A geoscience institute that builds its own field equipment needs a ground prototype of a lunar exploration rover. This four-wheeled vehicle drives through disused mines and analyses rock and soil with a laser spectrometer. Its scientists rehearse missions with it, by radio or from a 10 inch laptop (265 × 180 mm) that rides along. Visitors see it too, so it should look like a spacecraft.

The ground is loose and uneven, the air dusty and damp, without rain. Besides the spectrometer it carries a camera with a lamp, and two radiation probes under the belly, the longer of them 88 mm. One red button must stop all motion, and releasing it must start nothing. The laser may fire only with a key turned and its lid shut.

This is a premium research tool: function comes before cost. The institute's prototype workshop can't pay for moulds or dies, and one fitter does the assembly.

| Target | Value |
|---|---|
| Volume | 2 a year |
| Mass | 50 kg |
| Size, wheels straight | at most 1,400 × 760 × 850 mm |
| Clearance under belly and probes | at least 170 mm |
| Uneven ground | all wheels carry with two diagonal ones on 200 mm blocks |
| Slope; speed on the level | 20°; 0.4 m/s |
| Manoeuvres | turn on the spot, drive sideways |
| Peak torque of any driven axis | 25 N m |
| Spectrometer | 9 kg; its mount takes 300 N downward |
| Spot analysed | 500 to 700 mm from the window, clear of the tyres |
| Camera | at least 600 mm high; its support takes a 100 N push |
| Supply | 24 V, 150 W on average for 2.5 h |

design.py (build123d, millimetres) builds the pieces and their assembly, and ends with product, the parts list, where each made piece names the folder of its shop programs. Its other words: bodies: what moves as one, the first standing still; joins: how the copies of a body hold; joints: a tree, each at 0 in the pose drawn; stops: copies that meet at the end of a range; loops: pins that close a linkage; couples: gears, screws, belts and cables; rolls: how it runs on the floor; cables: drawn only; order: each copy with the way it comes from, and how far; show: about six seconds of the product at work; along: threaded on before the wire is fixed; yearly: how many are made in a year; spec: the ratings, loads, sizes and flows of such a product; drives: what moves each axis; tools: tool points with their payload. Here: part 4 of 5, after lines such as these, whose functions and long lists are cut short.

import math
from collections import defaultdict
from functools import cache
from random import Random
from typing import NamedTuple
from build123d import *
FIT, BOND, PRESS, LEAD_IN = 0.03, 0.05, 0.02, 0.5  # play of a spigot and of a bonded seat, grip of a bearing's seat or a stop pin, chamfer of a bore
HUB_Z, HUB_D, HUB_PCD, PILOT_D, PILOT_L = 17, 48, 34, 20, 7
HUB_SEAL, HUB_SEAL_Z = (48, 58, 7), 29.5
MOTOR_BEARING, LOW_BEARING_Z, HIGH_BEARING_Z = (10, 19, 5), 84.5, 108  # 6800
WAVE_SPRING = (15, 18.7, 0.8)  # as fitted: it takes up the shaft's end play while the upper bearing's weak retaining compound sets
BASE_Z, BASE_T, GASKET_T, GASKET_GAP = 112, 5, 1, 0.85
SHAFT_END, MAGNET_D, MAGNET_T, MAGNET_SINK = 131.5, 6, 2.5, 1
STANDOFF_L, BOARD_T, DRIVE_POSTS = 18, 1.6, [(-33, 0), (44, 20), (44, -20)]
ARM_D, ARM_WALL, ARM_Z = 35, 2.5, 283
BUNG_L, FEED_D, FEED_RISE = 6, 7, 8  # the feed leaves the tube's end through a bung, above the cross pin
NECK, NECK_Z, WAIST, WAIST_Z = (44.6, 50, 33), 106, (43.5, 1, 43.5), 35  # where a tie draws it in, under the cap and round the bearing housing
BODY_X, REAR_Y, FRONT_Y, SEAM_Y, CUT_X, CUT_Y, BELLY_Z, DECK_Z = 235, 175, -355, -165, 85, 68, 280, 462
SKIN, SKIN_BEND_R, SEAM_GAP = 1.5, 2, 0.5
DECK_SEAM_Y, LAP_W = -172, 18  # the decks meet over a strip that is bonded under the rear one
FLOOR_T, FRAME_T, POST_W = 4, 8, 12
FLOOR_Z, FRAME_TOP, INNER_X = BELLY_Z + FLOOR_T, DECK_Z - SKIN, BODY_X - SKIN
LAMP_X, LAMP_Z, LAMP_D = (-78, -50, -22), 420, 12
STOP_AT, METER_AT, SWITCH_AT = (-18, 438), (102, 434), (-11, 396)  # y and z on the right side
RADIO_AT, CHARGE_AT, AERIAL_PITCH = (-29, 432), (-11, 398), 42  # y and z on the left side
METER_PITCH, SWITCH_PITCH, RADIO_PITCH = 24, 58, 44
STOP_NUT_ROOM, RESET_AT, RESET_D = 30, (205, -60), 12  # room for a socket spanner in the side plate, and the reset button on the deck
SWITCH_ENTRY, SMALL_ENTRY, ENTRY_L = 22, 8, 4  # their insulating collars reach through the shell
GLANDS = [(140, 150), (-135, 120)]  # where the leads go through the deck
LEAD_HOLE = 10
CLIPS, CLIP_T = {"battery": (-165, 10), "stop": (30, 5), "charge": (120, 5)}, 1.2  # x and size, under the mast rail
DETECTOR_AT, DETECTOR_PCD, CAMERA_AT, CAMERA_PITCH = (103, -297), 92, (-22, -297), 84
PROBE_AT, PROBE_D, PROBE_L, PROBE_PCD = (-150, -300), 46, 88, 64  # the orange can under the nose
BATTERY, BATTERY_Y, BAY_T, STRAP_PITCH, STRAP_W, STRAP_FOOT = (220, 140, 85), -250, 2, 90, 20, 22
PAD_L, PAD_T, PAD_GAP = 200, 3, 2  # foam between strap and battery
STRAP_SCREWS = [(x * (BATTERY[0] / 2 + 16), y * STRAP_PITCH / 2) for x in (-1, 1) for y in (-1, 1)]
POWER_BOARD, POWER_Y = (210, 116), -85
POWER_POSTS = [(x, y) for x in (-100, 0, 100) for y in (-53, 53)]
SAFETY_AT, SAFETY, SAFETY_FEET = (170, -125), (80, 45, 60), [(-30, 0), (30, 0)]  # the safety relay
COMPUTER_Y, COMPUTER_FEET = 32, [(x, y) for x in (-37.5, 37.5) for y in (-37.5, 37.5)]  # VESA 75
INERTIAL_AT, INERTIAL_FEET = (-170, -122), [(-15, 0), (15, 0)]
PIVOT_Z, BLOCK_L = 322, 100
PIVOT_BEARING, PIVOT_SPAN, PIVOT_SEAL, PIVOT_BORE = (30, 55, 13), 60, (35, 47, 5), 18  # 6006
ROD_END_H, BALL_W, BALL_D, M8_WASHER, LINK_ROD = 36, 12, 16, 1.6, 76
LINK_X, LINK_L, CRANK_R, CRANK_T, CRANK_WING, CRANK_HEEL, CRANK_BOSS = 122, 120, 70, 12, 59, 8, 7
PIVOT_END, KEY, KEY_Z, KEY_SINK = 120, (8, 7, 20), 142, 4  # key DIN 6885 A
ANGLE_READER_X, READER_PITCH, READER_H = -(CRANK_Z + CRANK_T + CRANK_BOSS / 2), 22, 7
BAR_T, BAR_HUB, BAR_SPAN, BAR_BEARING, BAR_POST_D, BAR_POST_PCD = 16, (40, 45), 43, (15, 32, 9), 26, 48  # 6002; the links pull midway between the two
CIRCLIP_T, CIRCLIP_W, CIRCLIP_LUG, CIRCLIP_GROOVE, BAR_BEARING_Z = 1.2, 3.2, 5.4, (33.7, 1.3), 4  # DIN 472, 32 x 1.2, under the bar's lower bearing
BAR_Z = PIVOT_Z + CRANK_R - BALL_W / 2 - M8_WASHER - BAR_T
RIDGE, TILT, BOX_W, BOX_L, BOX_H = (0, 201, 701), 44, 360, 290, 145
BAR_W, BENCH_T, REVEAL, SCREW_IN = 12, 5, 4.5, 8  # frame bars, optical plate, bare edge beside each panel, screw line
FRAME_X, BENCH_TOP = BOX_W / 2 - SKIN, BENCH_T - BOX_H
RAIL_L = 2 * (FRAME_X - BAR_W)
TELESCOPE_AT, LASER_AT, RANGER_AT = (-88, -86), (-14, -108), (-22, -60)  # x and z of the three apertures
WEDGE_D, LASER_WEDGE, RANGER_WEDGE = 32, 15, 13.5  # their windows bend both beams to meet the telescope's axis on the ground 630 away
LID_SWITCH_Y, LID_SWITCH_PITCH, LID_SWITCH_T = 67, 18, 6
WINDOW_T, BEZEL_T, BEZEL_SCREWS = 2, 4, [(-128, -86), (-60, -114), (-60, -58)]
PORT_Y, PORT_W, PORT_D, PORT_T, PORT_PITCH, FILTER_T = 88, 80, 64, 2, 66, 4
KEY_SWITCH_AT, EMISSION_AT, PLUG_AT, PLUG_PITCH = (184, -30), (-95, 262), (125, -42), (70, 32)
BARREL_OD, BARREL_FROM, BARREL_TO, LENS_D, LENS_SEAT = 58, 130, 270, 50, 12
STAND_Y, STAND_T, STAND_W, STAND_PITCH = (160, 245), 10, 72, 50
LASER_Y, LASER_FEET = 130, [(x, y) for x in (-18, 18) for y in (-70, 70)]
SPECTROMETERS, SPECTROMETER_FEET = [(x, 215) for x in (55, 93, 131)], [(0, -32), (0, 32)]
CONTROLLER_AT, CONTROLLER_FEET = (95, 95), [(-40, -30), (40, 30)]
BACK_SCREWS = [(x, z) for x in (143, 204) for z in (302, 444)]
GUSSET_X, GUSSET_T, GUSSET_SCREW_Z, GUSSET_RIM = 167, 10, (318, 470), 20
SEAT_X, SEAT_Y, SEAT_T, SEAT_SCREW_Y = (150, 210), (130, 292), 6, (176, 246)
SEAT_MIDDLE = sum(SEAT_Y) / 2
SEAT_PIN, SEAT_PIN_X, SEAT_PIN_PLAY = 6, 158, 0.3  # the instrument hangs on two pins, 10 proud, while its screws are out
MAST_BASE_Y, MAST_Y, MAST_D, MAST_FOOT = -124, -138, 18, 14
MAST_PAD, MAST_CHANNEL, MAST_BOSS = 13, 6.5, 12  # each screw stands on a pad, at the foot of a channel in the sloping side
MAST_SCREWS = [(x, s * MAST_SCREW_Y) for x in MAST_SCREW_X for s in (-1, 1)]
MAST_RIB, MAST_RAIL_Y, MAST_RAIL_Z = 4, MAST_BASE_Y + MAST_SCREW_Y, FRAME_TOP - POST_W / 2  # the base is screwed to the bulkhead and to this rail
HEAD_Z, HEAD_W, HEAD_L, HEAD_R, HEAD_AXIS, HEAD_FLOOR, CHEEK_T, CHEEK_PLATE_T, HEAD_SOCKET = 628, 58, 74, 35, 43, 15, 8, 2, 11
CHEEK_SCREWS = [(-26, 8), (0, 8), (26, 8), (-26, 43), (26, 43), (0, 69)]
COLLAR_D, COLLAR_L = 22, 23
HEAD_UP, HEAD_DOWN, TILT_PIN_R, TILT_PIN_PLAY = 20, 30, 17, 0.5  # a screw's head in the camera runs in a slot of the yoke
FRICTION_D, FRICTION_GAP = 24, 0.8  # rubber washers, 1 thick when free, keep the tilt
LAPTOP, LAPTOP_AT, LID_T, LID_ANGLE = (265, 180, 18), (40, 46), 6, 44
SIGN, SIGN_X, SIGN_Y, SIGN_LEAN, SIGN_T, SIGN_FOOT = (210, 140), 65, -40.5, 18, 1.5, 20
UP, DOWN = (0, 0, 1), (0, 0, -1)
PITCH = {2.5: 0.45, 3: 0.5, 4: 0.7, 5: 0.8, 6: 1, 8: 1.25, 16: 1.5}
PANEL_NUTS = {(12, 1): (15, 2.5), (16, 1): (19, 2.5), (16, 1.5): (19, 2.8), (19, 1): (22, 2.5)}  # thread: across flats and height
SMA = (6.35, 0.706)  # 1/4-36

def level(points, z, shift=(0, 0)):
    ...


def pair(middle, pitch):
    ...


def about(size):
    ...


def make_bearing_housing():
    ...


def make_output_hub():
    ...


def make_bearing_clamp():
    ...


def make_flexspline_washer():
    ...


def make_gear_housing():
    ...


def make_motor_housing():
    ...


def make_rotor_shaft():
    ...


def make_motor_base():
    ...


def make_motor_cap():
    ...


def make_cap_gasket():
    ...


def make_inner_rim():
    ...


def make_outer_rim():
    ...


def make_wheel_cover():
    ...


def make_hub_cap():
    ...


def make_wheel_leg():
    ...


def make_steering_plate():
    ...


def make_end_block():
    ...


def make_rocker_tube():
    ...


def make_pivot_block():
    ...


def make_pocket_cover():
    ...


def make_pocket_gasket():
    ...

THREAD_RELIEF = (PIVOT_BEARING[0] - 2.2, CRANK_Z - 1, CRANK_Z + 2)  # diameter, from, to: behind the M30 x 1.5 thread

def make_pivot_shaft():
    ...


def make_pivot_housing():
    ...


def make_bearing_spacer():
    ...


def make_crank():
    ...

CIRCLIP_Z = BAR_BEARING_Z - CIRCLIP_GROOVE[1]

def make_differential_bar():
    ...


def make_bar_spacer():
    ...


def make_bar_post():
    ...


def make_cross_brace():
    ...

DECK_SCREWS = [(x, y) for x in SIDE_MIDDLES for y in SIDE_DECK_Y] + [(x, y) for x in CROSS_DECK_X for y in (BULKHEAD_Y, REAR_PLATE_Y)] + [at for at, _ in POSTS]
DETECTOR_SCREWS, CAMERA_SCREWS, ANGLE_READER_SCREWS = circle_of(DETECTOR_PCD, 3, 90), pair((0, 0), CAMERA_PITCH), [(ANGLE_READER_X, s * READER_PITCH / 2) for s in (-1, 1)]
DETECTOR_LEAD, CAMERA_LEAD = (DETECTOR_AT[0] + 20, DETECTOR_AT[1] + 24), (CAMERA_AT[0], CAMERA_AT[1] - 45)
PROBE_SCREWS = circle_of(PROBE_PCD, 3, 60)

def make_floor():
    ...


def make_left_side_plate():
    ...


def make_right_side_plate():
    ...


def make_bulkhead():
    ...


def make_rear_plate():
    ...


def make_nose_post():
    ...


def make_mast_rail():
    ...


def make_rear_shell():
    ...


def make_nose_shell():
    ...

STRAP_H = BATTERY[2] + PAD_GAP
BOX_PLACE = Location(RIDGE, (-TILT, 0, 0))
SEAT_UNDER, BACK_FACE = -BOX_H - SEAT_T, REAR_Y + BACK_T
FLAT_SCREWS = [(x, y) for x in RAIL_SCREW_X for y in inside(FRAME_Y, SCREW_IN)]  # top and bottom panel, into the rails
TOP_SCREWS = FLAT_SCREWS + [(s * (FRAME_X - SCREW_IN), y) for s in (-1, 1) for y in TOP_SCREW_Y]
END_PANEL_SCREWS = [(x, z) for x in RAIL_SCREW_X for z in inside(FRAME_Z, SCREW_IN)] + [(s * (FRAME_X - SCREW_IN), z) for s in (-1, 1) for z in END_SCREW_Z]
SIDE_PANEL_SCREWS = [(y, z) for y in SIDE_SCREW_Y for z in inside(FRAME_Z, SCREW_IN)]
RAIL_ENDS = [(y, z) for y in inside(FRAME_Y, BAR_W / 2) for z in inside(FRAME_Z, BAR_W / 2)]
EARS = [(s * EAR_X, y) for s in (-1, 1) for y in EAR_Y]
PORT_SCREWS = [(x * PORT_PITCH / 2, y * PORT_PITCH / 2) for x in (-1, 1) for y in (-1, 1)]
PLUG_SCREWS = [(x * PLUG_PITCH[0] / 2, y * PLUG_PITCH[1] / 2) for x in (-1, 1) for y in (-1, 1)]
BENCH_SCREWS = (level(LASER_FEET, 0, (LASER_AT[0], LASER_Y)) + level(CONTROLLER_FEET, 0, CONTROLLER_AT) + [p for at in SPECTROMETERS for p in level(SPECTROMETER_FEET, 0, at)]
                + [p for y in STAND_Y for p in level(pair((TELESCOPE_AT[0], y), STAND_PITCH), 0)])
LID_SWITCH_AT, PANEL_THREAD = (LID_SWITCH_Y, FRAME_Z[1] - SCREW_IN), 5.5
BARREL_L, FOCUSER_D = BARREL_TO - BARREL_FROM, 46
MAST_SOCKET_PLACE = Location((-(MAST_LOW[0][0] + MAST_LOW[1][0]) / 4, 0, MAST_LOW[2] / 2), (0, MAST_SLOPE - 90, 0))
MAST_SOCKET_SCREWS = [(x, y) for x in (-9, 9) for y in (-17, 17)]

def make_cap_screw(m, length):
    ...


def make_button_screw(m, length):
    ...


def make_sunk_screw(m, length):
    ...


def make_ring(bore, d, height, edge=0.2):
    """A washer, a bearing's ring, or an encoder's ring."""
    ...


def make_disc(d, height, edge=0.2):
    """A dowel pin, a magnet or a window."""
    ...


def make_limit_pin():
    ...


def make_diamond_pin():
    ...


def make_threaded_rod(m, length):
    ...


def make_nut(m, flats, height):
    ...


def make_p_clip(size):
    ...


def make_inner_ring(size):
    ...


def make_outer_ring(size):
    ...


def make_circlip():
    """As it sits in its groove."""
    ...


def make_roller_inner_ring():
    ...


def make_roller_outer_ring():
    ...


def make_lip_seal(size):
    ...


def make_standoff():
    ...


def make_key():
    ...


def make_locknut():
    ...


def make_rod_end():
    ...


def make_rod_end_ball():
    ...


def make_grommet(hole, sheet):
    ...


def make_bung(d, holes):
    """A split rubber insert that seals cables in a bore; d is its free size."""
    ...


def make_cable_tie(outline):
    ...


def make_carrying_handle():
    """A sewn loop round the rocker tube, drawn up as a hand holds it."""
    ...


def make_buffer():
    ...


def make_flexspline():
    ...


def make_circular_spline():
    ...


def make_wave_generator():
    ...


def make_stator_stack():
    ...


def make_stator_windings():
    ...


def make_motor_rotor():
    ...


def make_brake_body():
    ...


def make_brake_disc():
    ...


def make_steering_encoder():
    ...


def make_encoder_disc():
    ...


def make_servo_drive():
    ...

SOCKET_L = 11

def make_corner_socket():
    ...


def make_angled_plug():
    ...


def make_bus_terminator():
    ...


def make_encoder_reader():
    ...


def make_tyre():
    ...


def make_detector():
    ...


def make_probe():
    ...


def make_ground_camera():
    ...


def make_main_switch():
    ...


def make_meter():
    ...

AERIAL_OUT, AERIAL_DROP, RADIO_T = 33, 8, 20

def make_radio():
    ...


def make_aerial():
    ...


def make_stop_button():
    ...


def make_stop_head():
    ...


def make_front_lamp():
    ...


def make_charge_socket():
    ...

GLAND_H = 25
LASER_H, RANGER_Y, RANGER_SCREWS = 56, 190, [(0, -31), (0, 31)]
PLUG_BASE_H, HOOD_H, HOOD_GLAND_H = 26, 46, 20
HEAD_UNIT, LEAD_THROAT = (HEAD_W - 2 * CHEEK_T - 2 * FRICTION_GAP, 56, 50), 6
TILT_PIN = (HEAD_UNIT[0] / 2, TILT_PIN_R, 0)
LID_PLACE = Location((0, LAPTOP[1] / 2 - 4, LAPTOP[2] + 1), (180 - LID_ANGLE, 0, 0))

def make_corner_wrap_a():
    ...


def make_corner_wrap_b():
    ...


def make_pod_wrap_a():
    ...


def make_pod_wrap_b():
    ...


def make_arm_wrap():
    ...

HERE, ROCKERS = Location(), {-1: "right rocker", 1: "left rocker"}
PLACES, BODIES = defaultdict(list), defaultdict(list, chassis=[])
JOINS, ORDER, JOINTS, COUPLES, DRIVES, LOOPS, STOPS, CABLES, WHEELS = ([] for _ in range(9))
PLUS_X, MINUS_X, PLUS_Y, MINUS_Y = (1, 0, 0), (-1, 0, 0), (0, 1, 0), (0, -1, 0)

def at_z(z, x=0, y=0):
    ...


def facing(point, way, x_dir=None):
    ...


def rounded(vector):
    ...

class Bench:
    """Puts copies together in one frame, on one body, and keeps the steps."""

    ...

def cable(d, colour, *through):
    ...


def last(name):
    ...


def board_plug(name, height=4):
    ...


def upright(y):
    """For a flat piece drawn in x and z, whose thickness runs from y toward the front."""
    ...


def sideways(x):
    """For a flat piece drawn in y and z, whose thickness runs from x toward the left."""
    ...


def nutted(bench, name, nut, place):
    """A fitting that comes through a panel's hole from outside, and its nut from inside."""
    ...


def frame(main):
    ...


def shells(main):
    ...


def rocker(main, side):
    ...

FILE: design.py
def differential(main):
    pivot = main.at(at_z(0, 0, LINK_L))
    beam = pivot.aside("bar", body="bar")
    bar = beam.put("Differential bar", at_z(BAR_Z))
    upper = beam.bearing("Bar bearing", at_z(BAR_Z + BAR_SPAN - BAR_BEARING[2]), "chassis", DOWN)
    beam.put("Bar spacer", at_z(BAR_Z), DOWN, body="chassis")
    lower = beam.bearing("Bar bearing", at_z(BAR_Z + BAR_BEARING_Z), "chassis", DOWN)
    beam.put("Circlip", at_z(BAR_Z + CIRCLIP_Z), DOWN, snap=bar)
    JOINS.extend([rings[0], bar, "press"] for rings in (upper, lower))
    pivot.fit(beam)
    pivot.put("Large washer M6", at_z(BAR_Z + BAR_SPAN))
    pivot.screws("Button screw M6x10", [(0, 0, BAR_Z + BAR_SPAN + 1.6)])
    JOINTS.append({"name": "differential bar", "type": "hinge", "on": "chassis", "moves": "bar", "at": [0, LINK_L, BAR_Z], "axis": UP, "range": [-8.4, 8.4], "holds_by": "load"})
    for side, name in ROCKERS.items():
        link, centre = name.replace("rocker", "link"), at_z(PIVOT_Z + CRANK_R, side * LINK_X)
        there, strut = main.at(centre), main.aside(link, centre, link)
        strut.put("Link rod", facing((0, (LINK_L + LINK_ROD) / 2, 0), PLUS_Y))
        for y, way, x_dir, holder in ((0, MINUS_Y, UP, name), (LINK_L, PLUS_Y, PLUS_X, "bar")):
            place = facing((0, y, 0), way, x_dir)
            strut.put("Jam nut", place * at_z(-ROD_END_H - 4), way)
            strut.unit([("Rod end", link), ("Rod end ball", holder)], place, way)
        washers = [there.copy("Washer M8", facing((side * BALL_W / 2, 0, 0), (side, 0, 0)), name), there.copy("Washer M8", at_z(-BALL_W / 2 - M8_WASHER, 0, LINK_L), "bar")]
        there.step(washers, UP, 90)
        there.fit(strut)
        there.at(body=name).screws("Cap screw M8x25", [(-side * BALL_W / 2, 0, 0)], (-side, 0, 0))
        there.at(body="bar").screws("Cap screw M8x25", [(0, LINK_L, BALL_W / 2)])
        JOINTS.append({"name": link, "type": "ball", "on": name, "moves": link, "at": there.point((0, 0, 0)), "axis": PLUS_Y, "range": {"tilt": [-14, 14], "lean": [-17, 17], "turn": [-5, 5]}})
        LOOPS.append({"between": [link, "bar"], "type": "ball", "at": there.point((0, LINK_L, 0))})

def equipment(main):
    main.put("Detector", at_z(BELLY_Z, *DETECTOR_AT), DOWN)
    main.put("Ground camera", at_z(BELLY_Z, *CAMERA_AT), DOWN)
    main.put("Probe", at_z(BELLY_Z, *PROBE_AT), DOWN)
    main.screws("Button screw M3x6", level(DETECTOR_SCREWS, BELLY_Z - 3, DETECTOR_AT) + level(CAMERA_SCREWS, BELLY_Z - 3, CAMERA_AT) + level(PROBE_SCREWS, BELLY_Z - 3, PROBE_AT), DOWN)
    bay = main.at(at_z(FLOOR_Z, 0, BATTERY_Y))
    bay.put("Battery tray", travel=200)
    bay.put("Battery", at_z(BAY_T), travel=200)
    for k, y in enumerate(about(STRAP_PITCH), 1):
        strap = bay.aside(f"strap {k}", at_z(BAY_T, 0, y))
        strap.put("Battery pad", at_z(STRAP_H - PAD_T), DOWN, 100, glue=strap.put("Battery strap"))
        bay.fit(strap, UP, 200)
    bay.screws("Button screw M4x8", level(STRAP_SCREWS, 2 * BAY_T))
    main.many("Standoff", [Location(p) for p in level(POWER_POSTS, FLOOR_Z, (0, POWER_Y))])
    main.steer("Power board", at_z(FLOOR_Z + STANDOFF_L, 0, POWER_Y), (0, 0, 60), (0, 70, 0), (0, 0, 120))
    main.screws("Button screw M3x6", level(POWER_POSTS, FLOOR_Z + STANDOFF_L + BOARD_T, (0, POWER_Y)))
    main.put("Computer", at_z(FLOOR_Z, 0, COMPUTER_Y), travel=200)
    main.put("Inertial sensor", at_z(FLOOR_Z, *INERTIAL_AT), travel=200)
    main.put("Safety relay", at_z(FLOOR_Z, *SAFETY_AT), travel=200)
    main.screws("Button screw M4x10", level(COMPUTER_FEET, BELLY_Z, (0, COMPUTER_Y)) + level(INERTIAL_FEET, BELLY_Z, INERTIAL_AT) + level(SAFETY_FEET, BELLY_Z, SAFETY_AT), DOWN)


def decks(main):
    deck = main.aside("rear deck")
    sheet = deck.put("Rear deck", at_z(FRAME_TOP))
    deck.put("Deck lap", at_z(FRAME_TOP - SKIN, 0, DECK_SEAM_Y - SEAM_GAP), DOWN, 20, glue=sheet)
    deck.put("Deck grommet", at_z(FRAME_TOP, 0, MAST_Y), travel=15)
    nutted(deck, "Reset button", "Lock nut M12x1", at_z(DECK_Z, *RESET_AT))
    for at in GLANDS:
        nutted(deck, "Cable gland", "Lock nut M16x1.5", at_z(DECK_Z, *at))
    main.fit(deck)
    main.put("Front deck", at_z(FRAME_TOP))
    main.screws("Button screw M3x8", level(DECK_SCREWS, DECK_Z))
    return sheet


def mast(main):
    stem = main.aside("mast", at_z(DECK_Z, 0, MAST_BASE_Y))
    base = stem.put("Mast base")
    socket = stem.at(MAST_SOCKET_PLACE)
    socket.put("Mast socket")
    socket.screws("Tapping screw 2.2x6.5", level(MAST_SOCKET_SCREWS, 2))
    main.fit(stem)
    main.screws("Cap screw M3x20", level(MAST_SCREWS, DECK_Z + MAST_PAD, (0, MAST_BASE_Y)))
    top = main.aside("post and head", at_z(0, 0, MAST_Y))
    pole = top.put("Mast tube", at_z(DECK_Z + MAST_FOOT), glue=base)
    top.put("Mast collar", at_z(HEAD_Z - COLLAR_L), glue=pole)
    head = top.at(at_z(HEAD_Z))
    yoke = head.put("Head yoke", glue=pole)
    tilting = head.aside("camera", at_z(HEAD_AXIS), "head")
    camera, _ = tilting.unit([("Head camera", "head"), ("Head lamp", "head")])
    for side in (-1, 1):
        washer = tilting.put("Friction washer", facing((side * HEAD_UNIT[0] / 2, 0, 0), (side, 0, 0)), (side, 0, 0), 20, glue=camera)
    head.fit(tilting)
    stop_screw, = head.at(at_z(HEAD_AXIS), "head").screws("Cap screw M3x6", [TILT_PIN], PLUS_X, 15)
    for side in (-1, 1):
        cheek = head.at(facing((side * HEAD_W / 2, 0, 0), (side, 0, 0), (0, side, 0)))
        cheek.put("Cheek plate")
        cheek.screws("Tapping screw 2.2x6.5", level(CHEEK_SCREWS, CHEEK_PLATE_T))
        cheek.put("Shoulder screw", at_z(-CHEEK_T - FRICTION_GAP, 0, HEAD_AXIS), travel=25, body="head")
    main.fit(top)
    JOINTS.append({"name": "head tilt", "type": "hinge", "on": "chassis", "moves": "head", "at": head.point((0, 0, HEAD_AXIS)), "axis": PLUS_X,
                   "range": [-HEAD_UP, HEAD_DOWN], "holds_by": [washer, yoke]})  # it is aimed by hand
    STOPS.extend({"joint": "head tilt", "at": angle, "between": [stop_screw, yoke]} for angle in (-HEAD_UP, HEAD_DOWN))


def laptop(main, deck):
    desk = main.at(at_z(DECK_Z, *LAPTOP_AT))
    case_copy, _ = desk.step([desk.copy("Laptop", HERE), desk.copy("Laptop screen", LID_PLACE)], UP, 60)
    JOINS.append([case_copy, deck, "glue"])  # laptop and name board stand on hook-and-loop tape
    main.put("Name board", at_z(DECK_Z + LAPTOP[2], SIGN_X, SIGN_Y), (0, -1, 0.5), 25, glue=case_copy)


def cradle(main):
    for side, word in ((-1, "Right"), (1, "Left")):
        bracket = main.aside(f"{word.lower()} bracket")
        bracket.put(f"{word} back plate", upright(BACK_FACE))
        bracket.put("Gusset", sideways(side * GUSSET_X - GUSSET_T / 2), PLUS_Y)
        bracket.screws("Sunk screw M5x16", [(side * GUSSET_X, REAR_Y + 0.1, z) for z in GUSSET_SCREW_Z], MINUS_Y)
        main.fit(bracket, PLUS_Y)
        main.screws("Button screw M5x16", [(side * x, BACK_FACE, z) for x, z in BACK_SCREWS], PLUS_Y)
        seat = main.at(BOX_PLACE * Location((0, SEAT_MIDDLE, SEAT_UNDER), (0, 0, 90 - side * 90)) * at_z(0, 0, -SEAT_MIDDLE))
        pinned = seat.aside(f"{word.lower()} seat")
        pinned.put("Dowel 6x16", at_z(0, SEAT_PIN_X, SEAT_MIDDLE), press=pinned.put("Seat"))
        seat.fit(pinned)
        seat.screws("Sunk screw M5x16", [(GUSSET_X, y, SEAT_T - 0.1) for y in SEAT_SCREW_Y])


def optics(box):
    on_plate = box.at(at_z(BENCH_TOP))
    box.put("Optical plate", at_z(-BOX_H))
    on_plate.put("Laser", at_z(0, LASER_AT[0], LASER_Y))
    on_plate.put("Instrument controller", at_z(0, *CONTROLLER_AT))
    on_plate.many("Spectrometer", [at_z(0, *at) for at in SPECTROMETERS])
    on_plate.put("Range finder", at_z(LASER_H, RANGER_AT[0], RANGER_Y))
    on_plate.screws("Button screw M3x8", level(RANGER_SCREWS, LASER_H + 3, (RANGER_AT[0], RANGER_Y)))
    telescope = box.aside("telescope", facing((TELESCOPE_AT[0], BARREL_FROM, TELESCOPE_AT[1]), PLUS_Y, MINUS_X))
    barrel = telescope.put("Lens barrel")
    for y in STAND_Y:
        telescope.put("Barrel stand", at_z(y - BARREL_FROM - STAND_T / 2), travel=BARREL_L, glue=barrel)
    telescope.put("Collecting lens", at_z(BARREL_L - LENS_SEAT), glue=barrel)
    telescope.put("Focuser", way=DOWN, glue=barrel)
    box.fit(telescope)
    box.screws("Sunk screw M4x12", [(x, y, 0.1 - BOX_H) for x, y, _ in BENCH_SCREWS], DOWN)


def instrument(main):
    box = main.aside("instrument", BOX_PLACE)
    optics(box)
    cage = box.aside("instrument frame")
    about_middle = [at_z(0, 0, BOX_L / 2) * Rot(0, 0, angle) * at_z(0, 0, -BOX_L / 2) for angle in (0, 180)]
    rails = [Location((0, y, z), (0, 180 * (z < -BOX_H / 2), 180 * (y > BOX_L / 2))) for y, z in RAIL_ENDS]
    for k, turned in enumerate(about_middle):
        side = cage.at(turned * sideways(RAIL_L / 2))
        side.put("Box frame")
        if k == 0:
            switch = side.at(facing((*LID_SWITCH_AT, 0), DOWN, PLUS_X))
            switch.put("Lid switch")
            switch.screws("Button screw M3x10", level(pair((0, 0), LID_SWITCH_PITCH), LID_SWITCH_T))
            cage.many("Box rail", rails, MINUS_X)
        side.screws("Sunk screw M3x20", level(RAIL_ENDS, BAR_W - 0.1))
    box.fit(cage, UP, 150)
    box.put("Bottom panel", at_z(-BOX_H - SKIN), DOWN)
    box.screws("Button screw M3x12", level(FLAT_SCREWS, -BOX_H - SKIN), DOWN)

    front = box.at(upright(SKIN))
    front.put("Plug panel")
    front.screws("Button screw M3x6", level(END_PANEL_SCREWS, SKIN))
    plug = front.at(at_z(SKIN, *PLUG_AT))
    plug.unit([("Plug base", "chassis"), ("Plug hood", "chassis")])
    plug.screws("Button screw M3x10", level(PLUG_SCREWS, 4))
    plug.many("Nut M3", [facing(p, DOWN) for p in level(PLUG_SCREWS, -SKIN)], DOWN)

    rear = box.aside("aperture panel", upright(BOX_L))
    panel = rear.put("Aperture panel")
    rear.put("Window 66", at_z(SKIN, *TELESCOPE_AT), glue=panel)
    for name, at in (("Wedge prism", LASER_AT), ("Ranger prism", RANGER_AT)):
        rear.put(name, facing((*at, SKIN), UP, Vector(TELESCOPE_AT) - Vector(at)), glue=panel)
    rear.put("Aperture bezel", at_z(-BEZEL_T), DOWN)
    rear.screws("Button screw M3x5", level(BEZEL_SCREWS, SKIN))
    box.fit(rear, PLUS_Y)
    box.screws("Button screw M3x6", [(x, BOX_L, z) for x, z in END_PANEL_SCREWS], PLUS_Y)

    left = box.aside("key panel", sideways(FRAME_X))
    left.put("Key panel")
    nutted(left, "Key switch", "Lock nut M19x1", at_z(SKIN, *KEY_SWITCH_AT))
    box.fit(left, PLUS_X)
    box.put("Side panel", sideways(-BOX_W / 2), MINUS_X)
    for side in (-1, 1):
        box.screws("Button screw M3x6", [(side * BOX_W / 2, y, z) for y, z in SIDE_PANEL_SCREWS], (side, 0, 0))

    top = box.aside("top panel")
    panel = top.put("Top panel", at_z(-SKIN))
    top.put("Laser filter", at_z(-SKIN - FILTER_T, 0, PORT_Y), DOWN, glue=panel)
    top.put("Emission lamp", at_z(0, *EMISSION_AT), DOWN, glue=panel)
    top.put("Port frame", at_z(0, 0, PORT_Y))
    top.screws("Button screw M3x8", level(PORT_SCREWS, PORT_T, (0, PORT_Y)))
    top.many("Nut M3", [facing(p, DOWN) for p in level(PORT_SCREWS, -SKIN, (0, PORT_Y))], DOWN)
    top.put("Lid magnet", at_z(-SKIN - MAGNET_T, RAIL_L / 2 - 4, LID_SWITCH_Y), DOWN, glue=panel)
    box.fit(top)
    box.screws("Button screw M3x6", level(TOP_SCREWS, 0))
    on_cradle = main.at(BOX_PLACE)
    on_cradle.fit(box)
    on_cradle.screws("Cap screw M6x12", [(x, y, BENCH_TOP) for x, y in EARS if y > SEAT_Y[0]])


def harness(main):
    """The leads that stay on the chassis."""
    way, box = main.through, main.at(BOX_PLACE).through
    low, pack = FLOOR_Z + 4, (-80, BATTERY_Y, FLOOR_Z + BAY_T + BATTERY[2] + 10)
    computer_z = FLOOR_Z + 22
    entry = BODY_X - ENTRY_L

    def clip(name, toward, aside=0):
        x, size = CLIPS[name]
        return way((x + aside, MAST_RAIL_Y, MAST_RAIL_Z - POST_W / 2 - CLIP_T - size / 2), toward)

    cable(10, "red", way(pack, UP), way((-130, -165, 436), (-0.7, 1, -0.2)), clip("battery", PLUS_Y), way((-180, -30, 412), (-0.5, 0.8, -0.5)), way((-entry, SWITCH_AT[0] + 4, SWITCH_AT[1] - 3.5), MINUS_X))
    cable(10, "red", way((-entry, SWITCH_AT[0] + 1, SWITCH_AT[1] + 6), PLUS_X), way((-179, -33, 380), (0.4, -0.8, -0.6)), way((-178, -85, 340), (0.3, -0.8, -0.8)),
          way((-POWER_BOARD[0] / 2 - 2, *board_plug("battery", 5.5)[1:]), PLUS_X))
    cable(5, "red", way((BODY_X - 16, *CHARGE_AT), MINUS_X), clip("charge", MINUS_Y), way((80, -165, 432), (-0.8, -1, -0.1)), way((pack[0] + 10, *pack[1:]), (-0.3, 0, -1)))
    inner_row, outer_row, terminals = SAFETY_AT[0] - 33, SAFETY_AT[0] + 33, FLOOR_Z + SAFETY[2] - 15
    cable(5, "yellow", way((30 - BODY_X, *STOP_AT), PLUS_X), way((-110, -18, 452), PLUS_X), clip("stop", MINUS_Y), way((68, -133, 427), (1, -0.1, -0.5)), way((inner_row, SAFETY_AT[1] + 10, terminals), DOWN))
    cable(3, "yellow", way((*RESET_AT, DECK_Z - 18), DOWN), way((outer_row, SAFETY_AT[1], terminals), DOWN))
    cable(6, "grey", way((inner_row, SAFETY_AT[1] - 10, terminals), UP), way((96, SAFETY_AT[1] - 10, 375), MINUS_X), way(board_plug("safety relay", 10), DOWN))
    cable(3, "black", way((-entry, *METER_AT), PLUS_X), way((-185, 40, 425), MINUS_Y), way((-140, -105, 405), (0.8, -0.6, -0.4)), way(board_plug("meter"), DOWN))
    cable(3, "red", way(board_plug("radio"), UP), way((20, -65, 425), (1, 0.3, 0.1)), way((entry, RADIO_AT[0] - 2, RADIO_AT[1]), PLUS_X))
    cable(5, "black", way(board_plug("computer"), UP), way((-57, -28, 352), (1, 1, 0.1)), way((-35, COMPUTER_Y - 40, FLOOR_Z + 40), DOWN))
    cable(4, "blue", way((entry, RADIO_AT[0] + 1.7, RADIO_AT[1]), MINUS_X), way((90, -25, 415), (-1, 0.2, -0.4)), way((25, COMPUTER_Y - 20, FLOOR_Z + 40), DOWN))
    cable(3, "black", way((INERTIAL_AT[0], INERTIAL_AT[1], FLOOR_Z + 16), UP), way((-95, -55, 365), (1, 0.7, 0)), way((-35, COMPUTER_Y - 10, FLOOR_Z + 40), DOWN))
    cable(2, "grey", way((ANGLE_READER_X + 4, 0, low), PLUS_X), way((-80, 20, low), (1, 0.5, 0)), way((-50, COMPUTER_Y, computer_z), PLUS_X))
    for k, x in enumerate(LAMP_X, 1):
        cable(3, "blue", way((x, FRONT_Y + 22, LAMP_Z), PLUS_Y), way((x / 2 - 45, -170, 405), PLUS_Y), way(board_plug(f"lamp {k}"), DOWN))
    for k, ((x, y), start) in enumerate(((DETECTOR_LEAD, []), (CAMERA_LEAD, [way((CAMERA_AT[0], CAMERA_AT[1] - 25, BELLY_Z - 22), MINUS_Y)]), (PROBE_AT, []))):
        cable(4, "black", *start, way((x, y, BELLY_Z - 2), UP), way((x, y, 380), UP), way((45 - 10 * k, -170, 425), PLUS_Y), way((25 - 10 * k, COMPUTER_Y - 35, FLOOR_Z + 40), DOWN))

    def into_camera(x):
        return way((x, MAST_Y, HEAD_Z + HEAD_FLOOR), UP), way((x, MAST_Y, HEAD_Z + HEAD_AXIS - LEAD_THROAT), UP, "head")

    cable(3, "black", way(board_plug("head"), UP), way((1.7, MAST_Y, DECK_Z - 25), UP), *into_camera(1.7))
    hood = (PLUG_AT[0], -PLUG_BASE_H - HOOD_H - HOOD_GLAND_H, PLUG_AT[1])
    (left_x, left_y), (right_x, right_y), gland_top = *GLANDS, DECK_Z + GLAND_H
    cable(6, "yellow", box((hood[0] + 4, *hood[1:]), MINUS_Y), way((140, 40, 705), (0, -0.2, -1)), way((138, 88, 580), (0, 0.7, -0.8)), way((left_x, left_y, gland_top + 12), DOWN),
          way((left_x, left_y, DECK_Z - 8), DOWN), way((90, 50, 425), (-0.5, -1, -0.2)), way(board_plug("instrument"), DOWN))
    cable(5, "yellow", box((hood[0] - 4, *hood[1:]), MINUS_Y), way((100, 45, 690), (-0.3, 0, -1)), way((40, 85, 580), (-0.8, 0.5, -0.6)), way((-100, 128, 525), (-1, 0, -0.2)),
          way((right_x + 2.2, right_y, gland_top), DOWN), way((right_x + 2.2, right_y, DECK_Z - 10), DOWN), way((-70, 60, 415), (0.7, -0.6, -0.5)), way((-15, COMPUTER_Y + 20, FLOOR_Z + 40), DOWN))
    laptop_side, on_deck = LAPTOP_AT[0] - LAPTOP[0] / 2, DECK_Z + 5
    cable(4, "yellow", way((laptop_side, 95, DECK_Z + 10), MINUS_X), way((-150, 30, on_deck), (-0.3, -1, 0)), way((-190, -10, on_deck), MINUS_X), way((-212, 70, on_deck + 6), (0, 1, 0.1)),
          way((-186, 140, gland_top + 18), (0.7, -0.3, 0.5)), way((right_x - 2.6, right_y, gland_top), DOWN), way((right_x - 2.6, right_y, DECK_Z - 10), DOWN),
          way((-85, 55, 418), (0.7, -0.6, -0.5)), way((-25, COMPUTER_Y + 10, FLOOR_Z + 40), DOWN))
    socket = main.at(at_z(DECK_Z, 0, MAST_BASE_Y) * MAST_SOCKET_PLACE).through
    cable(4, "white", way((laptop_side, 60, DECK_Z + 10), MINUS_X), way((-165, -40, on_deck + 5), MINUS_Y), socket((0, 0, 6), DOWN))
    cable(3, "black", socket((0, 0, -14), DOWN), way((-14, MAST_Y + 3, DECK_Z + 2), (1, -0.3, 0.1)), way((-1.7, MAST_Y, DECK_Z + MAST_FOOT + 2), UP), *into_camera(-1.7))
    controller = (CONTROLLER_AT[0], CONTROLLER_AT[1], BENCH_TOP + 48)
    cable(6, "black", box((PLUG_AT[0], 0, PLUG_AT[1]), PLUS_Y), box((PLUG_AT[0] - 8, 70, controller[2]), DOWN))
    for target in ((LASER_AT[0], 80, BENCH_TOP + LASER_H), (RANGER_AT[0], RANGER_Y, BENCH_TOP + LASER_H + 40), (TELESCOPE_AT[0], BARREL_FROM - 25, TELESCOPE_AT[1] + 46),
                   *[(x, y + 20, BENCH_TOP + 64) for x, y in SPECTROMETERS]):
        cable(4, "black", box((controller[0] - 25, controller[1] + 20, controller[2]), UP), box(target, DOWN))
    for x, y in SPECTROMETERS:  # the fibre, split three ways
        cable(2.5, "orange", box((TELESCOPE_AT[0], BARREL_FROM - 62, TELESCOPE_AT[1]), MINUS_Y), box((-55, 28, -62), (1, 0, 0.4)), box((x - 20, 120, -25), (0.3, 1, 0)), box((x, y - 25, BENCH_TOP + 72), DOWN))
    cable(3, "red", box((BOX_W / 2 - 26, *KEY_SWITCH_AT), MINUS_X), box((controller[0] + 20, controller[1] + 30, controller[2]), DOWN))
    cable(2, "grey", box((RAIL_L / 2 - 3, LID_SWITCH_Y, LID_SWITCH_AT[1] - 4), DOWN), box((controller[0] + 44, controller[1] - 10, controller[2]), DOWN))
    for colour, x in (("red", -1.3), ("black", 1.3)):
        cable(1.5, colour, box((EMISSION_AT[0] + x, EMISSION_AT[1], -SKIN - 1), DOWN), box((20 + 2 * x, 150, -22), (1, -1, 0)), box((controller[0] - 10 + x, controller[1] + 30, controller[2]), DOWN))


def assemble():
    main = Bench()
    frame(main)
    shells(main)
    for side in ROCKERS:
        rocker(main, side)
    differential(main)
    equipment(main)
    deck = decks(main)
    mast(main)
    laptop(main, deck)
    cradle(main)
    instrument(main)
    for film, shell in (("Rear film", "Rear shell"), ("Nose film", "Nose shell")):
        main.wind(film, glue=last(shell))  # taped
    harness(main)
    ORDER.extend(main.steps)


assemble()


# ================================================================ what each piece is
def made(material, finish, *names):
    return {name: {"folder": name.lower().replace(" ", "_"), "material": material, "finish": finish} for name in names}


def bought(what, material, finish, grams, *threads):
    return {"bought": what, "material": material, "finish": finish, "grams": grams, **({"threads": [t for group in threads for t in group]} if threads else {})}


def thread(male, d, points, length, pitch=None, way=UP):
    return [{"male": male, "d": d, "pitch": pitch or PITCH[d], "from": rounded(p), "to": rounded(Vector(p) + Vector(way) * length)} for p in points]


def male(d, low, high, pitch=None):
    return thread(True, d, [(0, 0, low)], high - low, pitch)


def female(d, low, high, pitch=None, points=((0, 0),)):
    return thread(False, d, level(points, low), high - low, pitch)


def standard_screw(name):
    *words, size = name.lower().split()
    standard = {"cap": "ISO4762", "button": "ISO7380", "sunk": "ISO10642", "tapping": "TAPPING"}[words[-2]]
    return {"bought": f"{standard} {size.upper().replace('X', 'x')}", **({"finish": "brass"} if words[0] == "gold" else {})}


PLATE, STRONG, SHEET, STEEL = "aluminium 6061-T6", "aluminium 7075-T6", "aluminium 5052-H32", "steel"
BRIGHT, GOLD, BLACK, MATT, RUBBER = "aluminium", "gold", "black paint", "black plastic", "black rubber"
CROSSED_ROLLERS, PIVOT_BALLS = "crossed roller bearing 40 x 65 x 10, split outer ring, 10.6 kN", "ball bearing 6006-2RS, 30 x 55 x 13"
MOTOR, BRAKE = "frameless brushless motor 60 x 10, 24 V 100 W, 0.32 N m at 5.3 A, with Hall sensors", "spring-applied brake 24 V 6 W, 0.5 N m"
REDUCERS = {ratio: f"strain wave gear set 60 x 32.5 with D bore, {ratio} to 1, {torque} N m" for ratio, torque in ((80, 22), (100, 24))}
STOP, PLUG, HEAD_SET, NOTEBOOK = "emergency stop button 16 mm, 24 V 3 A, two channels, latching", "industrial connector 6 B, 24 V 16 A", "camera with LED lamp 12 V 10 W", "laptop 10 inch, with its battery"
MOTOR_BALLS, TURNS_ENCODER = "ball bearing 6800-2RS C3, 10 x 19 x 5", "geared multi-turn absolute encoder 40 mm, 5 V 0.3 W"
FILM_AREAS = {"Corner wrap A": 0.2, "Corner wrap B": 0.2, "Pod wrap A": 0.1, "Pod wrap B": 0.1, "Arm wrap": 0.1, "Rear film": 0.5, "Nose film": 0.3}  # m2, at 70 g each
ROD_END = "rod end M8 female, DIN ISO 12240-4 K"

PIECES = {
    **made(PLATE, BRIGHT, "Floor", "Left side plate", "Right side plate", "Bulkhead", "Rear plate", "Nose post", "Cross brace", "Mast rail", "Pivot housing", "Bearing spacer",
           "Differential bar", "Bar spacer", "Bearing housing", "Gear housing", "End block", "Inner rim", "Left back plate", "Right back plate", "Gusset", "Seat", "Optical plate",
           "Box frame", "Box rail", "Port frame", "Mast collar"),
    **made(PLATE, GOLD, "Motor housing", "Motor base", "Motor cap", "Rocker tube", "Pivot block"),
    **made(PLATE, "#d8cfae paint", "Outer rim"),
    **made(PLATE, BLACK, "Lens barrel", "Barrel stand", "Aperture bezel"),
    **made(STRONG, BRIGHT, "Output hub", "Bearing clamp", "Steering plate", "Crank", "Bar post"),
    **made("spring steel", "steel", "Flexspline washer"),
    **made(SHEET, GOLD, "Rear shell", "Nose shell", "Rear deck", "Front deck", "Pocket cover"),
    **made(SHEET, BRIGHT, "Deck lap", "Wheel leg", "Battery tray", "Battery strap"),
    **made(SHEET, BLACK, "Top panel", "Bottom panel", "Plug panel", "Aperture panel", "Side panel", "Key panel", "Cheek plate"),
    **made(SHEET, "white paint", "Name board"),
    **made("stainless steel 303", "stainless steel", "Rotor shaft", "Pivot shaft"),
    **made("stainless steel 304", "stainless steel", "Mast tube"),
    **made("rubber NBR", RUBBER, "Cap gasket", "Pocket gasket", "Friction washer"),
    **made("foam", RUBBER, "Battery pad"),
    **made("acrylic", "white plastic", "Hub cap"),
    **made("PA12", MATT, "Wheel cover", "Mast base"),
    **made("PA12", "light grey plastic", "Head yoke"),
    **made("FR4", "green plastic", "Power board"),

    **{name: standard_screw(name) for name in PLACES if " screw " in name},  # all in tapped metal take medium threadlocker, which isn't listed as a join
    **{name: {"bought": f"ISO2338 {name.split()[1]}"} for name in PLACES if name.startswith("Dowel")},
    **{f"Bar bearing {ring} ring": {"bought": "BEARING 6002"} for ring in ("inner", "outer")},
    "Circlip": {**bought("circlip for bores DIN 472, 32 x 1.2", "spring steel", "blackened steel", 2.2), "flexible": True},
    "Motor bearing inner ring": bought(MOTOR_BALLS, STEEL, "steel", 1.8), "Motor bearing outer ring": bought(MOTOR_BALLS, STEEL, "steel", 3.7),
    **{name: {**bought(f"gold insulation film 0.05 thick, off the roll ({name})", "PET", GOLD, round(70 * area)), "flexible": True} for name, area in FILM_AREAS.items()},
    **{name: {**bought(f"cable tie 4.8 x {length}, natural", "PA6", "white plastic", 2), "flexible": True} for name, length in (("Neck tie", 450), ("Waist tie", 370))},
    "Carrying handle": bought("sewn webbing loop 25 x 2, 350 round inside, for 50 kg", "PA6", MATT, 20),
    "Tube bung": bought("split sealing insert 30 mm, for one 7 mm cable", "rubber", RUBBER, 5), "Shaft bung": bought("split sealing insert 18 mm, for two 7 mm cables", "rubber", RUBBER, 1.5),
    "Link rod": {"bought": f"ROD M8x{LINK_ROD}"}, "Jam nut": {"bought": "ISO4035 M8"}, "Nut M3": {"bought": "ISO10511 M3"}, "Washer M8": {"bought": "ISO7089 M8"},
    "Encoder magnet": bought(f"disc magnet {MAGNET_D} x {MAGNET_T}, N35H, magnetised across its diameter", "magnet NdFeB", "nickel", 0.5),
    "Lid magnet": {"bought": f"MAGNET {MAGNET_D}x{MAGNET_T}"},
    "Shoulder screw": bought("shoulder screw 4 x 11, M3, low head", "stainless steel", "stainless steel", 2, male(3, -6, 0)),
    "Limit pin": bought("hardened dowel pin 10 m6 x 30, steel, ISO 8734", STEEL, "steel", 18),
    "Diamond pin": bought("diamond locating pin, shank 3 m6 x 6, head 2.97 x 4, hardened steel", STEEL, "steel", 0.5),
    "Wave spring": bought("wave washer 15 x 18.7, free height 1.6, 30 N at 0.8", "spring steel", "steel", 0.2),
    **{f"P-clip {size}": bought(f"nylon P-clip {size} mm, 10 wide, M4, black", "PA6", MATT, 0.8) for _, size in CLIPS.values()},
    "Large washer M3": bought("large washer ISO 7093 M3", STEEL, "zinc steel", 0.4), "Large washer M6": bought("large washer ISO 7093 M6", STEEL, "zinc steel", 2.8),
    **{f"Lock nut M{d}x{pitch}": bought(f"panel nut M{d} x {pitch}", "brass", "nickel", round(0.17 * d, 1), female(d, 0, height, pitch)) for (d, pitch), (_, height) in PANEL_NUTS.items()},
    "Locknut": bought("locknut KM6, M30 x 1.5, self-locking", STEEL, "steel", 43, female(30, 0, 7, 1.5)),
    "Key": bought("round-ended key 8 x 7 x 20, DIN 6885", STEEL, "steel", 8),
    "Buffer": bought("rubber stop buffer 20 x 15 with tapped hole M6", "rubber", RUBBER, 11, female(6, 0, 7)),
    "Floor grommet": bought("grommet for a 10 mm hole in 4 mm plate", "rubber", RUBBER, 0.5), "Deck grommet": bought("grommet for a 10 mm hole in 1.5 mm sheet", "rubber", RUBBER, 0.4),
    "Standoff": bought("hexagon standoff M3 x 18, male and female", "aluminium", BRIGHT, 1.3, male(3, -4.5, 0), female(3, STANDOFF_L - 7, STANDOFF_L)),
    "Rod end": bought(ROD_END, STEEL, "zinc steel", 36, female(8, -ROD_END_H, 16 - ROD_END_H)), "Rod end ball": bought(ROD_END, STEEL, "steel", 10),
    "Output bearing inner ring": bought(CROSSED_ROLLERS, STEEL, "steel", 67), "Output bearing outer ring": bought(CROSSED_ROLLERS, STEEL, "steel", 93),
    "Pivot bearing inner ring": bought(PIVOT_BALLS, STEEL, "steel", 40), "Pivot bearing outer ring": bought(PIVOT_BALLS, STEEL, "steel", 76),
    "Hub seal": bought("shaft seal 48 x 58 x 7, NBR", "rubber NBR", RUBBER, 9), "Pivot seal": bought("shaft seal 35 x 47 x 5, NBR", "rubber NBR", RUBBER, 6),
    "Encoder ring": bought("magnetic ring 48 x 60 of an absolute encoder, 14 bit", "stainless steel", "steel", 25),
    "Encoder reader": bought("read head of an absolute encoder, CAN, 9 to 30 V 0.3 W", "plastic", MATT, 4),
    **{f"{part} {ratio}": bought(what, STEEL, "steel", grams) for ratio, what in REDUCERS.items() for part, grams in (("Flexspline", 30), ("Circular spline", 75), ("Wave generator", 45))},
    "Stator stack": bought(MOTOR, STEEL, "steel", 68), "Stator windings": bought(MOTOR, "copper", "copper", 70), "Motor rotor": bought(MOTOR, STEEL, "nickel", 54),
    "Brake body": bought(BRAKE, STEEL, "zinc steel", 105), "Brake disc": bought(BRAKE, STEEL, "steel", 18),
    "Steering encoder body": bought(TURNS_ENCODER, "plastic", MATT, 22), "Steering encoder disc": bought(TURNS_ENCODER, "aluminium", BRIGHT, 6),
    "Servo drive": bought("servo drive board 24 V, 8 A peak, with supply current limit, CAN, with angle sensor, encoder input, and a torque-off input that also cuts its brake output", "FR4", "green plastic", 28),
    "Corner socket": bought("panel socket M12, power and CAN, 24 V 16 A", "brass", "nickel", 14, male(16, 0, BASE_T + 1, 1.5), female(12, -SOCKET_L, 7.5 - SOCKET_L, 1)),
    "Angled plug": bought("angled plug M12, keyed, power and CAN, 24 V 16 A", "plastic", MATT, 16, male(12, -SOCKET_L, 6 - SOCKET_L, 1)),
    "Bus terminator": bought("CAN terminator M12, 240 ohm", "plastic", MATT, 8, male(12, -SOCKET_L, 6 - SOCKET_L, 1)),
    "Tyre": bought("tyre 10 x 3.50-4, foam-filled", "rubber", RUBBER, 1100),

    "Battery": bought("lithium battery 24 V 20 Ah, with protection board, thermistor, 60 A fuse, and a charge port with 7.5 A fuse", "plastic", "blue plastic", 3200),
    "Computer": bought("fanless computer 12 V 15 W, with CAN, Ethernet and USB", "aluminium", BLACK, 450, female(4, 0, 8, points=COMPUTER_FEET)),
    "Inertial sensor": bought("inertial sensor, USB 5 V 0.5 W", "aluminium", "orange paint", 45, female(4, 0, 8, points=INERTIAL_FEET)),
    "Detector": bought("gamma-ray detector, USB 5 V 1 W", "aluminium", BRIGHT, 450),
    "Probe": bought("neutron detector, USB 5 V 1 W", "aluminium", "orange paint", 200),
    "Safety relay": bought("safety relay 24 V 2 W, two channels, with monitored reset and feedback loop", "plastic", "yellow plastic", 160, female(4, 0, 8, points=SAFETY_FEET)),
    "Reset button": bought("sealed push button 12 mm, 24 V 2 A", "stainless steel", "stainless steel", 8, male(RESET_D, -18, 0, 1)),
    "Ground camera": bought("ground camera, USB 5 V 2 W", "plastic", MATT, 130),
    "Main switch": bought("main switch 24 V 63 A in its case", "plastic", "#b9b4ad plastic", 140, female(3, 0, 8, points=pair((0, 0), SWITCH_PITCH))),
    "Battery meter": bought("panel voltmeter 0 to 30 V", "plastic", MATT, 10, female(3, 0, 5.5, points=pair((0, 0), METER_PITCH))),
    "Radio": bought("radio modem 2.4 GHz, 12 V 4 W", "aluminium", BLACK, 60, female(3, 0, 8, points=pair((0, 0), RADIO_PITCH)),
                    female(SMA[0], RADIO_T - 7, RADIO_T, SMA[1], pair((0, -AERIAL_DROP), AERIAL_PITCH))),
    "Aerial": bought("rod aerial 2.4 GHz, angled, SMA", "plastic", MATT, 15, male(SMA[0], -5, 0, SMA[1])),
    "Stop button": bought(STOP, "plastic", "#b0605a plastic", 22, male(16, -30, 0, 1)), "Stop button head": bought(STOP, "plastic", "red plastic", 6),
    "Front lamp": bought("signal lamp 12 mm, blue LED, 12 V 0.3 W", "plastic", "#4a4aff plastic", 8, male(LAMP_D, -22, 0, 1)),
    "Charge socket": bought("charge socket GX16, 29 V 5 A", "zinc", "nickel", 18, male(16, -16, 0, 1)),
    "Key switch": bought("key switch 19 mm, 24 V 2 A", "zinc", "chrome", 35, male(19, -26, 0, 1)),
    "Cable gland": bought("cable gland M16 x 1.5, with an insert for its leads", "plastic", MATT, 7, male(16, -8, 0, 1.5)),
    "Emission lamp": bought("LED 5 mm, red, 20 mA", "plastic", "red plastic", 0.3),
    "Laser": bought("pulsed laser 1064 nm, 24 V 40 W, with shutter and focusing beam expander", "aluminium", BLACK, 1100, female(4, 0, 9, points=LASER_FEET),
                    female(3, LASER_H - 8, LASER_H, points=[(x + RANGER_AT[0] - LASER_AT[0], y + RANGER_Y - LASER_Y) for x, y in RANGER_SCREWS])),
    "Spectrometer": bought("fibre spectrometer, USB 5 V 1 W", "aluminium", "dark blue paint", 200, female(4, 0, 9, points=SPECTROMETER_FEET)),
    "Instrument controller": bought("laser driver and trigger unit 24 V 60 W", "aluminium", BLACK, 480, female(4, 0, 9, points=CONTROLLER_FEET)),
    "Range finder": bought("laser range finder 24 V 2 W", "plastic", MATT, 70),
    "Collecting lens": bought("plano-convex lens 50 mm, focal length 125, fused silica", "glass", "clear", 25),
    **{name: bought(f"wedge prism 32 mm, {angle} degrees, fused silica, anti-reflection coated", "glass", "clear", 11) for name, angle in (("Wedge prism", LASER_WEDGE), ("Ranger prism", RANGER_WEDGE))},
    "Lid switch": bought("reed interlock switch 24 V 0.2 A, closed by a magnet", "plastic", MATT, 3),
    "Focuser": bought("motorised fibre focuser, three axes, 24 V 4 W", "aluminium", BLACK, 240),
    "Window 66": bought("window 66 x 2, fused silica", "glass", "clear", 15), "Laser filter": bought("laser safety window 66 x 4, absorbing glass, optical density 6 at 1064 nm", "glass", "clear", 35),
    "Plug base": bought(PLUG, "aluminium", "grey paint", 130), "Plug hood": bought(PLUG, "aluminium", "grey paint", 130),
    "Mast socket": bought("USB panel socket 5 V", "plastic", MATT, 12),
    "Head camera": bought(HEAD_SET, "aluminium", "light grey paint", 160, *[thread(False, 3, [(s * HEAD_UNIT[0] / 2, 0, 0)], 8, way=(-s, 0, 0)) for s in (-1, 1)],
                          thread(False, 3, [TILT_PIN], 8, way=MINUS_X)),
    "Head lamp": bought(HEAD_SET, "glass", "#eef2ff plastic", 8),
    "Laptop": bought(NOTEBOOK, "plastic", "white plastic", 950), "Laptop screen": bought(NOTEBOOK, "glass", "#3aa0e0 plastic", 50),
}
PIECES["Pivot shaft"]["threads"] = male(PIVOT_BEARING[0], PIVOT_END, THREAD_RELIEF[1], 1.5)


def copies(name, piece):
    return [place * piece for place in PLACES[name]]


if __name__ == "__main__":
    assembly = Compound(children=[
        *copies("Floor", make_floor()),  # Floor
        *copies("Floor grommet", make_grommet(LEAD_HOLE, FLOOR_T)),  # Floor grommet
        *copies("Right side plate", make_right_side_plate()),  # Right side plate
        *copies("Pivot housing", make_pivot_housing()),  # Pivot housing
        *copies("Pivot bearing outer ring", make_outer_ring(PIVOT_BEARING)),  # Pivot bearing outer ring
        *copies("Pivot bearing inner ring", make_inner_ring(PIVOT_BEARING)),  # Pivot bearing inner ring
        *copies("Bearing spacer", make_bearing_spacer()),  # Bearing spacer
        *copies("Cap screw M6x16", make_cap_screw(6, 16)),  # Cap screw M6x16
        *copies("Pivot seal", make_lip_seal(PIVOT_SEAL)),  # Pivot seal
        *copies("Left side plate", make_left_side_plate()),  # Left side plate
        *copies("Bulkhead", make_bulkhead()),  # Bulkhead
        *copies("Rear plate", make_rear_plate()),  # Rear plate
        *copies("Nose post", make_nose_post()),  # Nose post
        *copies("Button screw M4x12", make_button_screw(4, 12)),  # Button screw M4x12
        *copies("Buffer", make_buffer()),  # Buffer
        *copies("Button screw M6x10", make_button_screw(6, 10)),  # Button screw M6x10
        *copies("Encoder reader", make_encoder_reader()),  # Encoder reader
        *copies("Button screw M3x12", make_button_screw(3, 12)),  # Button screw M3x12
        *copies("Bar post", make_bar_post()),  # Bar post
        *copies("Cross brace", make_cross_brace()),  # Cross brace
        *copies("Button screw M5x12", make_button_screw(5, 12)),  # Button screw M5x12
        *copies("Mast rail", make_mast_rail()),  # Mast rail
        *copies("P-clip 10", make_p_clip(10)),  # P-clip 10
        *copies("Button screw M4x8", make_button_screw(4, 8)),  # Button screw M4x8

        *copies("P-clip 5", make_p_clip(5)),  # P-clip 5
        *copies("Sunk screw M4x16", make_sunk_screw(4, 16)),  # Sunk screw M4x16
        *copies("Sunk screw M3x16", make_sunk_screw(3, 16)),  # Sunk screw M3x16
        *copies("Rear shell", make_rear_shell()),  # Rear shell
        *copies("Stop button", make_stop_button()),  # Stop button
        *copies("Stop button head", make_stop_head()),  # Stop button head
        *copies("Lock nut M16x1", make_nut(16, *PANEL_NUTS[16, 1])),  # Lock nut M16x1
        *copies("Charge socket", make_charge_socket()),  # Charge socket
        *copies("Battery meter", make_meter()),  # Battery meter
        *copies("Button screw M3x6", make_button_screw(3, 6)),  # Button screw M3x6
        *copies("Main switch", make_main_switch()),  # Main switch
        *copies("Radio", make_radio()),  # Radio
        *copies("Aerial", make_aerial()),  # Aerial
        *copies("Nose shell", make_nose_shell()),  # Nose shell
        *copies("Front lamp", make_front_lamp()),  # Front lamp
        *copies("Lock nut M12x1", make_nut(12, *PANEL_NUTS[12, 1])),  # Lock nut M12x1
        *copies("Gold button screw M4x16", make_button_screw(4, 16)),  # Gold button screw M4x16
        *copies("Gold button screw M3x8", make_button_screw(3, 8)),  # Gold button screw M3x8
        *copies("Pivot block", make_pivot_block()),  # Pivot block
        *copies("Rocker tube", make_rocker_tube()),  # Rocker tube
        *copies("Dowel 6x50", make_disc(6, 50, 0.6)),  # Dowel 6x50
        *copies("Dowel 4x12", make_disc(4, 12, 0.4)),  # Dowel 4x12
        *copies("Limit pin", make_limit_pin()),  # Limit pin
        *copies("Pivot shaft", make_pivot_shaft()),  # Pivot shaft
        *copies("Cap screw M5x12", make_cap_screw(5, 12)),  # Cap screw M5x12
        *copies("Bearing housing", make_bearing_housing()),  # Bearing housing
        *copies("Hub seal", make_lip_seal(HUB_SEAL)),  # Hub seal
        *copies("Output bearing outer ring", make_roller_outer_ring()),  # Output bearing outer ring
        *copies("Output bearing inner ring", make_roller_inner_ring()),  # Output bearing inner ring
        *copies("Output hub", make_output_hub()),  # Output hub
        *copies("Diamond pin", make_diamond_pin()),  # Diamond pin
        *copies("Bearing clamp", make_bearing_clamp()),  # Bearing clamp
        *copies("Sunk screw M3x10", make_sunk_screw(3, 10)),  # Sunk screw M3x10
        *copies("Dowel 6x16", make_disc(6, 16, 0.6)),  # Dowel 6x16
        *copies("Steering plate", make_steering_plate()),  # Steering plate
        *copies("Cap screw M4x30", make_cap_screw(4, 30)),  # Cap screw M4x30
        *copies("Gear housing", make_gear_housing()),  # Gear housing
        *copies("Cap screw M4x40", make_cap_screw(4, 40)),  # Cap screw M4x40
        *copies("Flexspline 100", make_flexspline()),  # Flexspline 100
        *copies("Flexspline washer", make_flexspline_washer()),  # Flexspline washer
        *copies("Cap screw M5x16", make_cap_screw(5, 16)),  # Cap screw M5x16
        *copies("Circular spline 100", make_circular_spline()),  # Circular spline 100
        *copies("Cap screw M3x12", make_cap_screw(3, 12)),  # Cap screw M3x12
        *copies("Motor housing", make_motor_housing()),  # Motor housing
        *copies("Motor bearing outer ring", make_outer_ring(MOTOR_BEARING)),  # Motor bearing outer ring
        *copies("Motor bearing inner ring", make_inner_ring(MOTOR_BEARING)),  # Motor bearing inner ring
        *copies("Stator stack", make_stator_stack()),  # Stator stack
        *copies("Stator windings", make_stator_windings()),  # Stator windings
        *copies("Rotor shaft", make_rotor_shaft()),  # Rotor shaft
        *copies("Motor rotor", make_motor_rotor()),  # Motor rotor
        *copies("Encoder magnet", make_disc(MAGNET_D, MAGNET_T, 0.15)),  # Encoder magnet
        *copies("Wave spring", make_ring(*WAVE_SPRING, 0.1)),  # Wave spring
        *copies("Motor base", make_motor_base()),  # Motor base
        *copies("Corner socket", make_corner_socket()),  # Corner socket
        *copies("Wave generator 100", make_wave_generator()),  # Wave generator 100
        *copies("Large washer M3", make_ring(3.2, 9, 0.8, 0.1)),  # Large washer M3
        *copies("Cap screw M3x8", make_cap_screw(3, 8)),  # Cap screw M3x8
        *copies("Cap screw M4x50", make_cap_screw(4, 50)),  # Cap screw M4x50
        *copies("Steering encoder body", make_steering_encoder()),  # Steering encoder body
        *copies("Steering encoder disc", make_encoder_disc()),  # Steering encoder disc
        *copies("Standoff", make_standoff()),  # Standoff
        *copies("Servo drive", make_servo_drive()),  # Servo drive
        *copies("Cap gasket", make_cap_gasket()),  # Cap gasket
        *copies("Motor cap", make_motor_cap()),  # Motor cap
        *copies("Gold cap screw M3x25", make_cap_screw(3, 25)),  # Gold cap screw M3x25
        *copies("Angled plug", make_angled_plug()),  # Angled plug
        *copies("Wheel leg", make_wheel_leg()),  # Wheel leg
        *copies("Sunk screw M5x20", make_sunk_screw(5, 20)),  # Sunk screw M5x20
        *copies("Flexspline 80", make_flexspline()),  # Flexspline 80
        *copies("Circular spline 80", make_circular_spline()),  # Circular spline 80
        *copies("Wave generator 80", make_wave_generator()),  # Wave generator 80
        *copies("Brake body", make_brake_body()),  # Brake body
        *copies("Brake disc", make_brake_disc()),  # Brake disc
        *copies("Bus terminator", make_bus_terminator()),  # Bus terminator
        *copies("Pod wrap A", make_pod_wrap_a()),  # Pod wrap A
        *copies("Pod wrap B", make_pod_wrap_b()),  # Pod wrap B
        *copies("Neck tie", make_cable_tie(NECK)),  # Neck tie
        *copies("Inner rim", make_inner_rim()),  # Inner rim
        *copies("Tyre", make_tyre()),  # Tyre
        *copies("Outer rim", make_outer_rim()),  # Outer rim
        *copies("Cap screw M5x20", make_cap_screw(5, 20)),  # Cap screw M5x20
        *copies("Wheel cover", make_wheel_cover()),  # Wheel cover
        *copies("Cap screw M4x12", make_cap_screw(4, 12)),  # Cap screw M4x12
        *copies("Hub cap", make_hub_cap()),  # Hub cap
        *copies("End block", make_end_block()),  # End block
        *copies("Dowel 6x45", make_disc(6, 45, 0.6)),  # Dowel 6x45
        *copies("Tube bung", make_bung(ARM_D - 2 * ARM_WALL + 1.8, [(FEED_RISE, 0)])),  # Tube bung
        *copies("Cap screw M5x25", make_cap_screw(5, 25)),  # Cap screw M5x25
        *copies("Corner wrap A", make_corner_wrap_a()),  # Corner wrap A
        *copies("Corner wrap B", make_corner_wrap_b()),  # Corner wrap B
        *copies("Waist tie", make_cable_tie(WAIST)),  # Waist tie
        *copies("Carrying handle", make_carrying_handle()),  # Carrying handle
        *copies("Arm wrap", make_arm_wrap()),  # Arm wrap
        *copies("Pocket gasket", make_pocket_gasket()),  # Pocket gasket
        *copies("Pocket cover", make_pocket_cover()),  # Pocket cover
        *copies("Key", make_key()),  # Key
        *copies("Crank", make_crank()),  # Crank
        *copies("Encoder ring", make_ring(HUB_D + BOND, 60, 6)),  # Encoder ring
        *copies("Locknut", make_locknut()),  # Locknut
        *copies("Shaft bung", make_bung(PIVOT_BORE + 1.1, pair((0, 0), FEED_D + 1))),  # Shaft bung
        *copies("Differential bar", make_differential_bar()),  # Differential bar
        *copies("Bar bearing outer ring", make_outer_ring(BAR_BEARING)),  # Bar bearing outer ring
        *copies("Bar bearing inner ring", make_inner_ring(BAR_BEARING)),  # Bar bearing inner ring
        *copies("Circlip", make_circlip()),  # Circlip
        *copies("Bar spacer", make_bar_spacer()),  # Bar spacer
        *copies("Large washer M6", make_ring(6.4, 18, 1.6)),  # Large washer M6
        *copies("Link rod", make_threaded_rod(8, LINK_ROD)),  # Link rod
        *copies("Jam nut", make_nut(8, 13, 4)),  # Jam nut
        *copies("Rod end", make_rod_end()),  # Rod end
        *copies("Rod end ball", make_rod_end_ball()),  # Rod end ball
        *copies("Washer M8", make_ring(8.4, 16, M8_WASHER)),  # Washer M8
        *copies("Cap screw M8x25", make_cap_screw(8, 25)),  # Cap screw M8x25
        *copies("Detector", make_detector()),  # Detector
        *copies("Ground camera", make_ground_camera()),  # Ground camera
        *copies("Probe", make_probe()),  # Probe
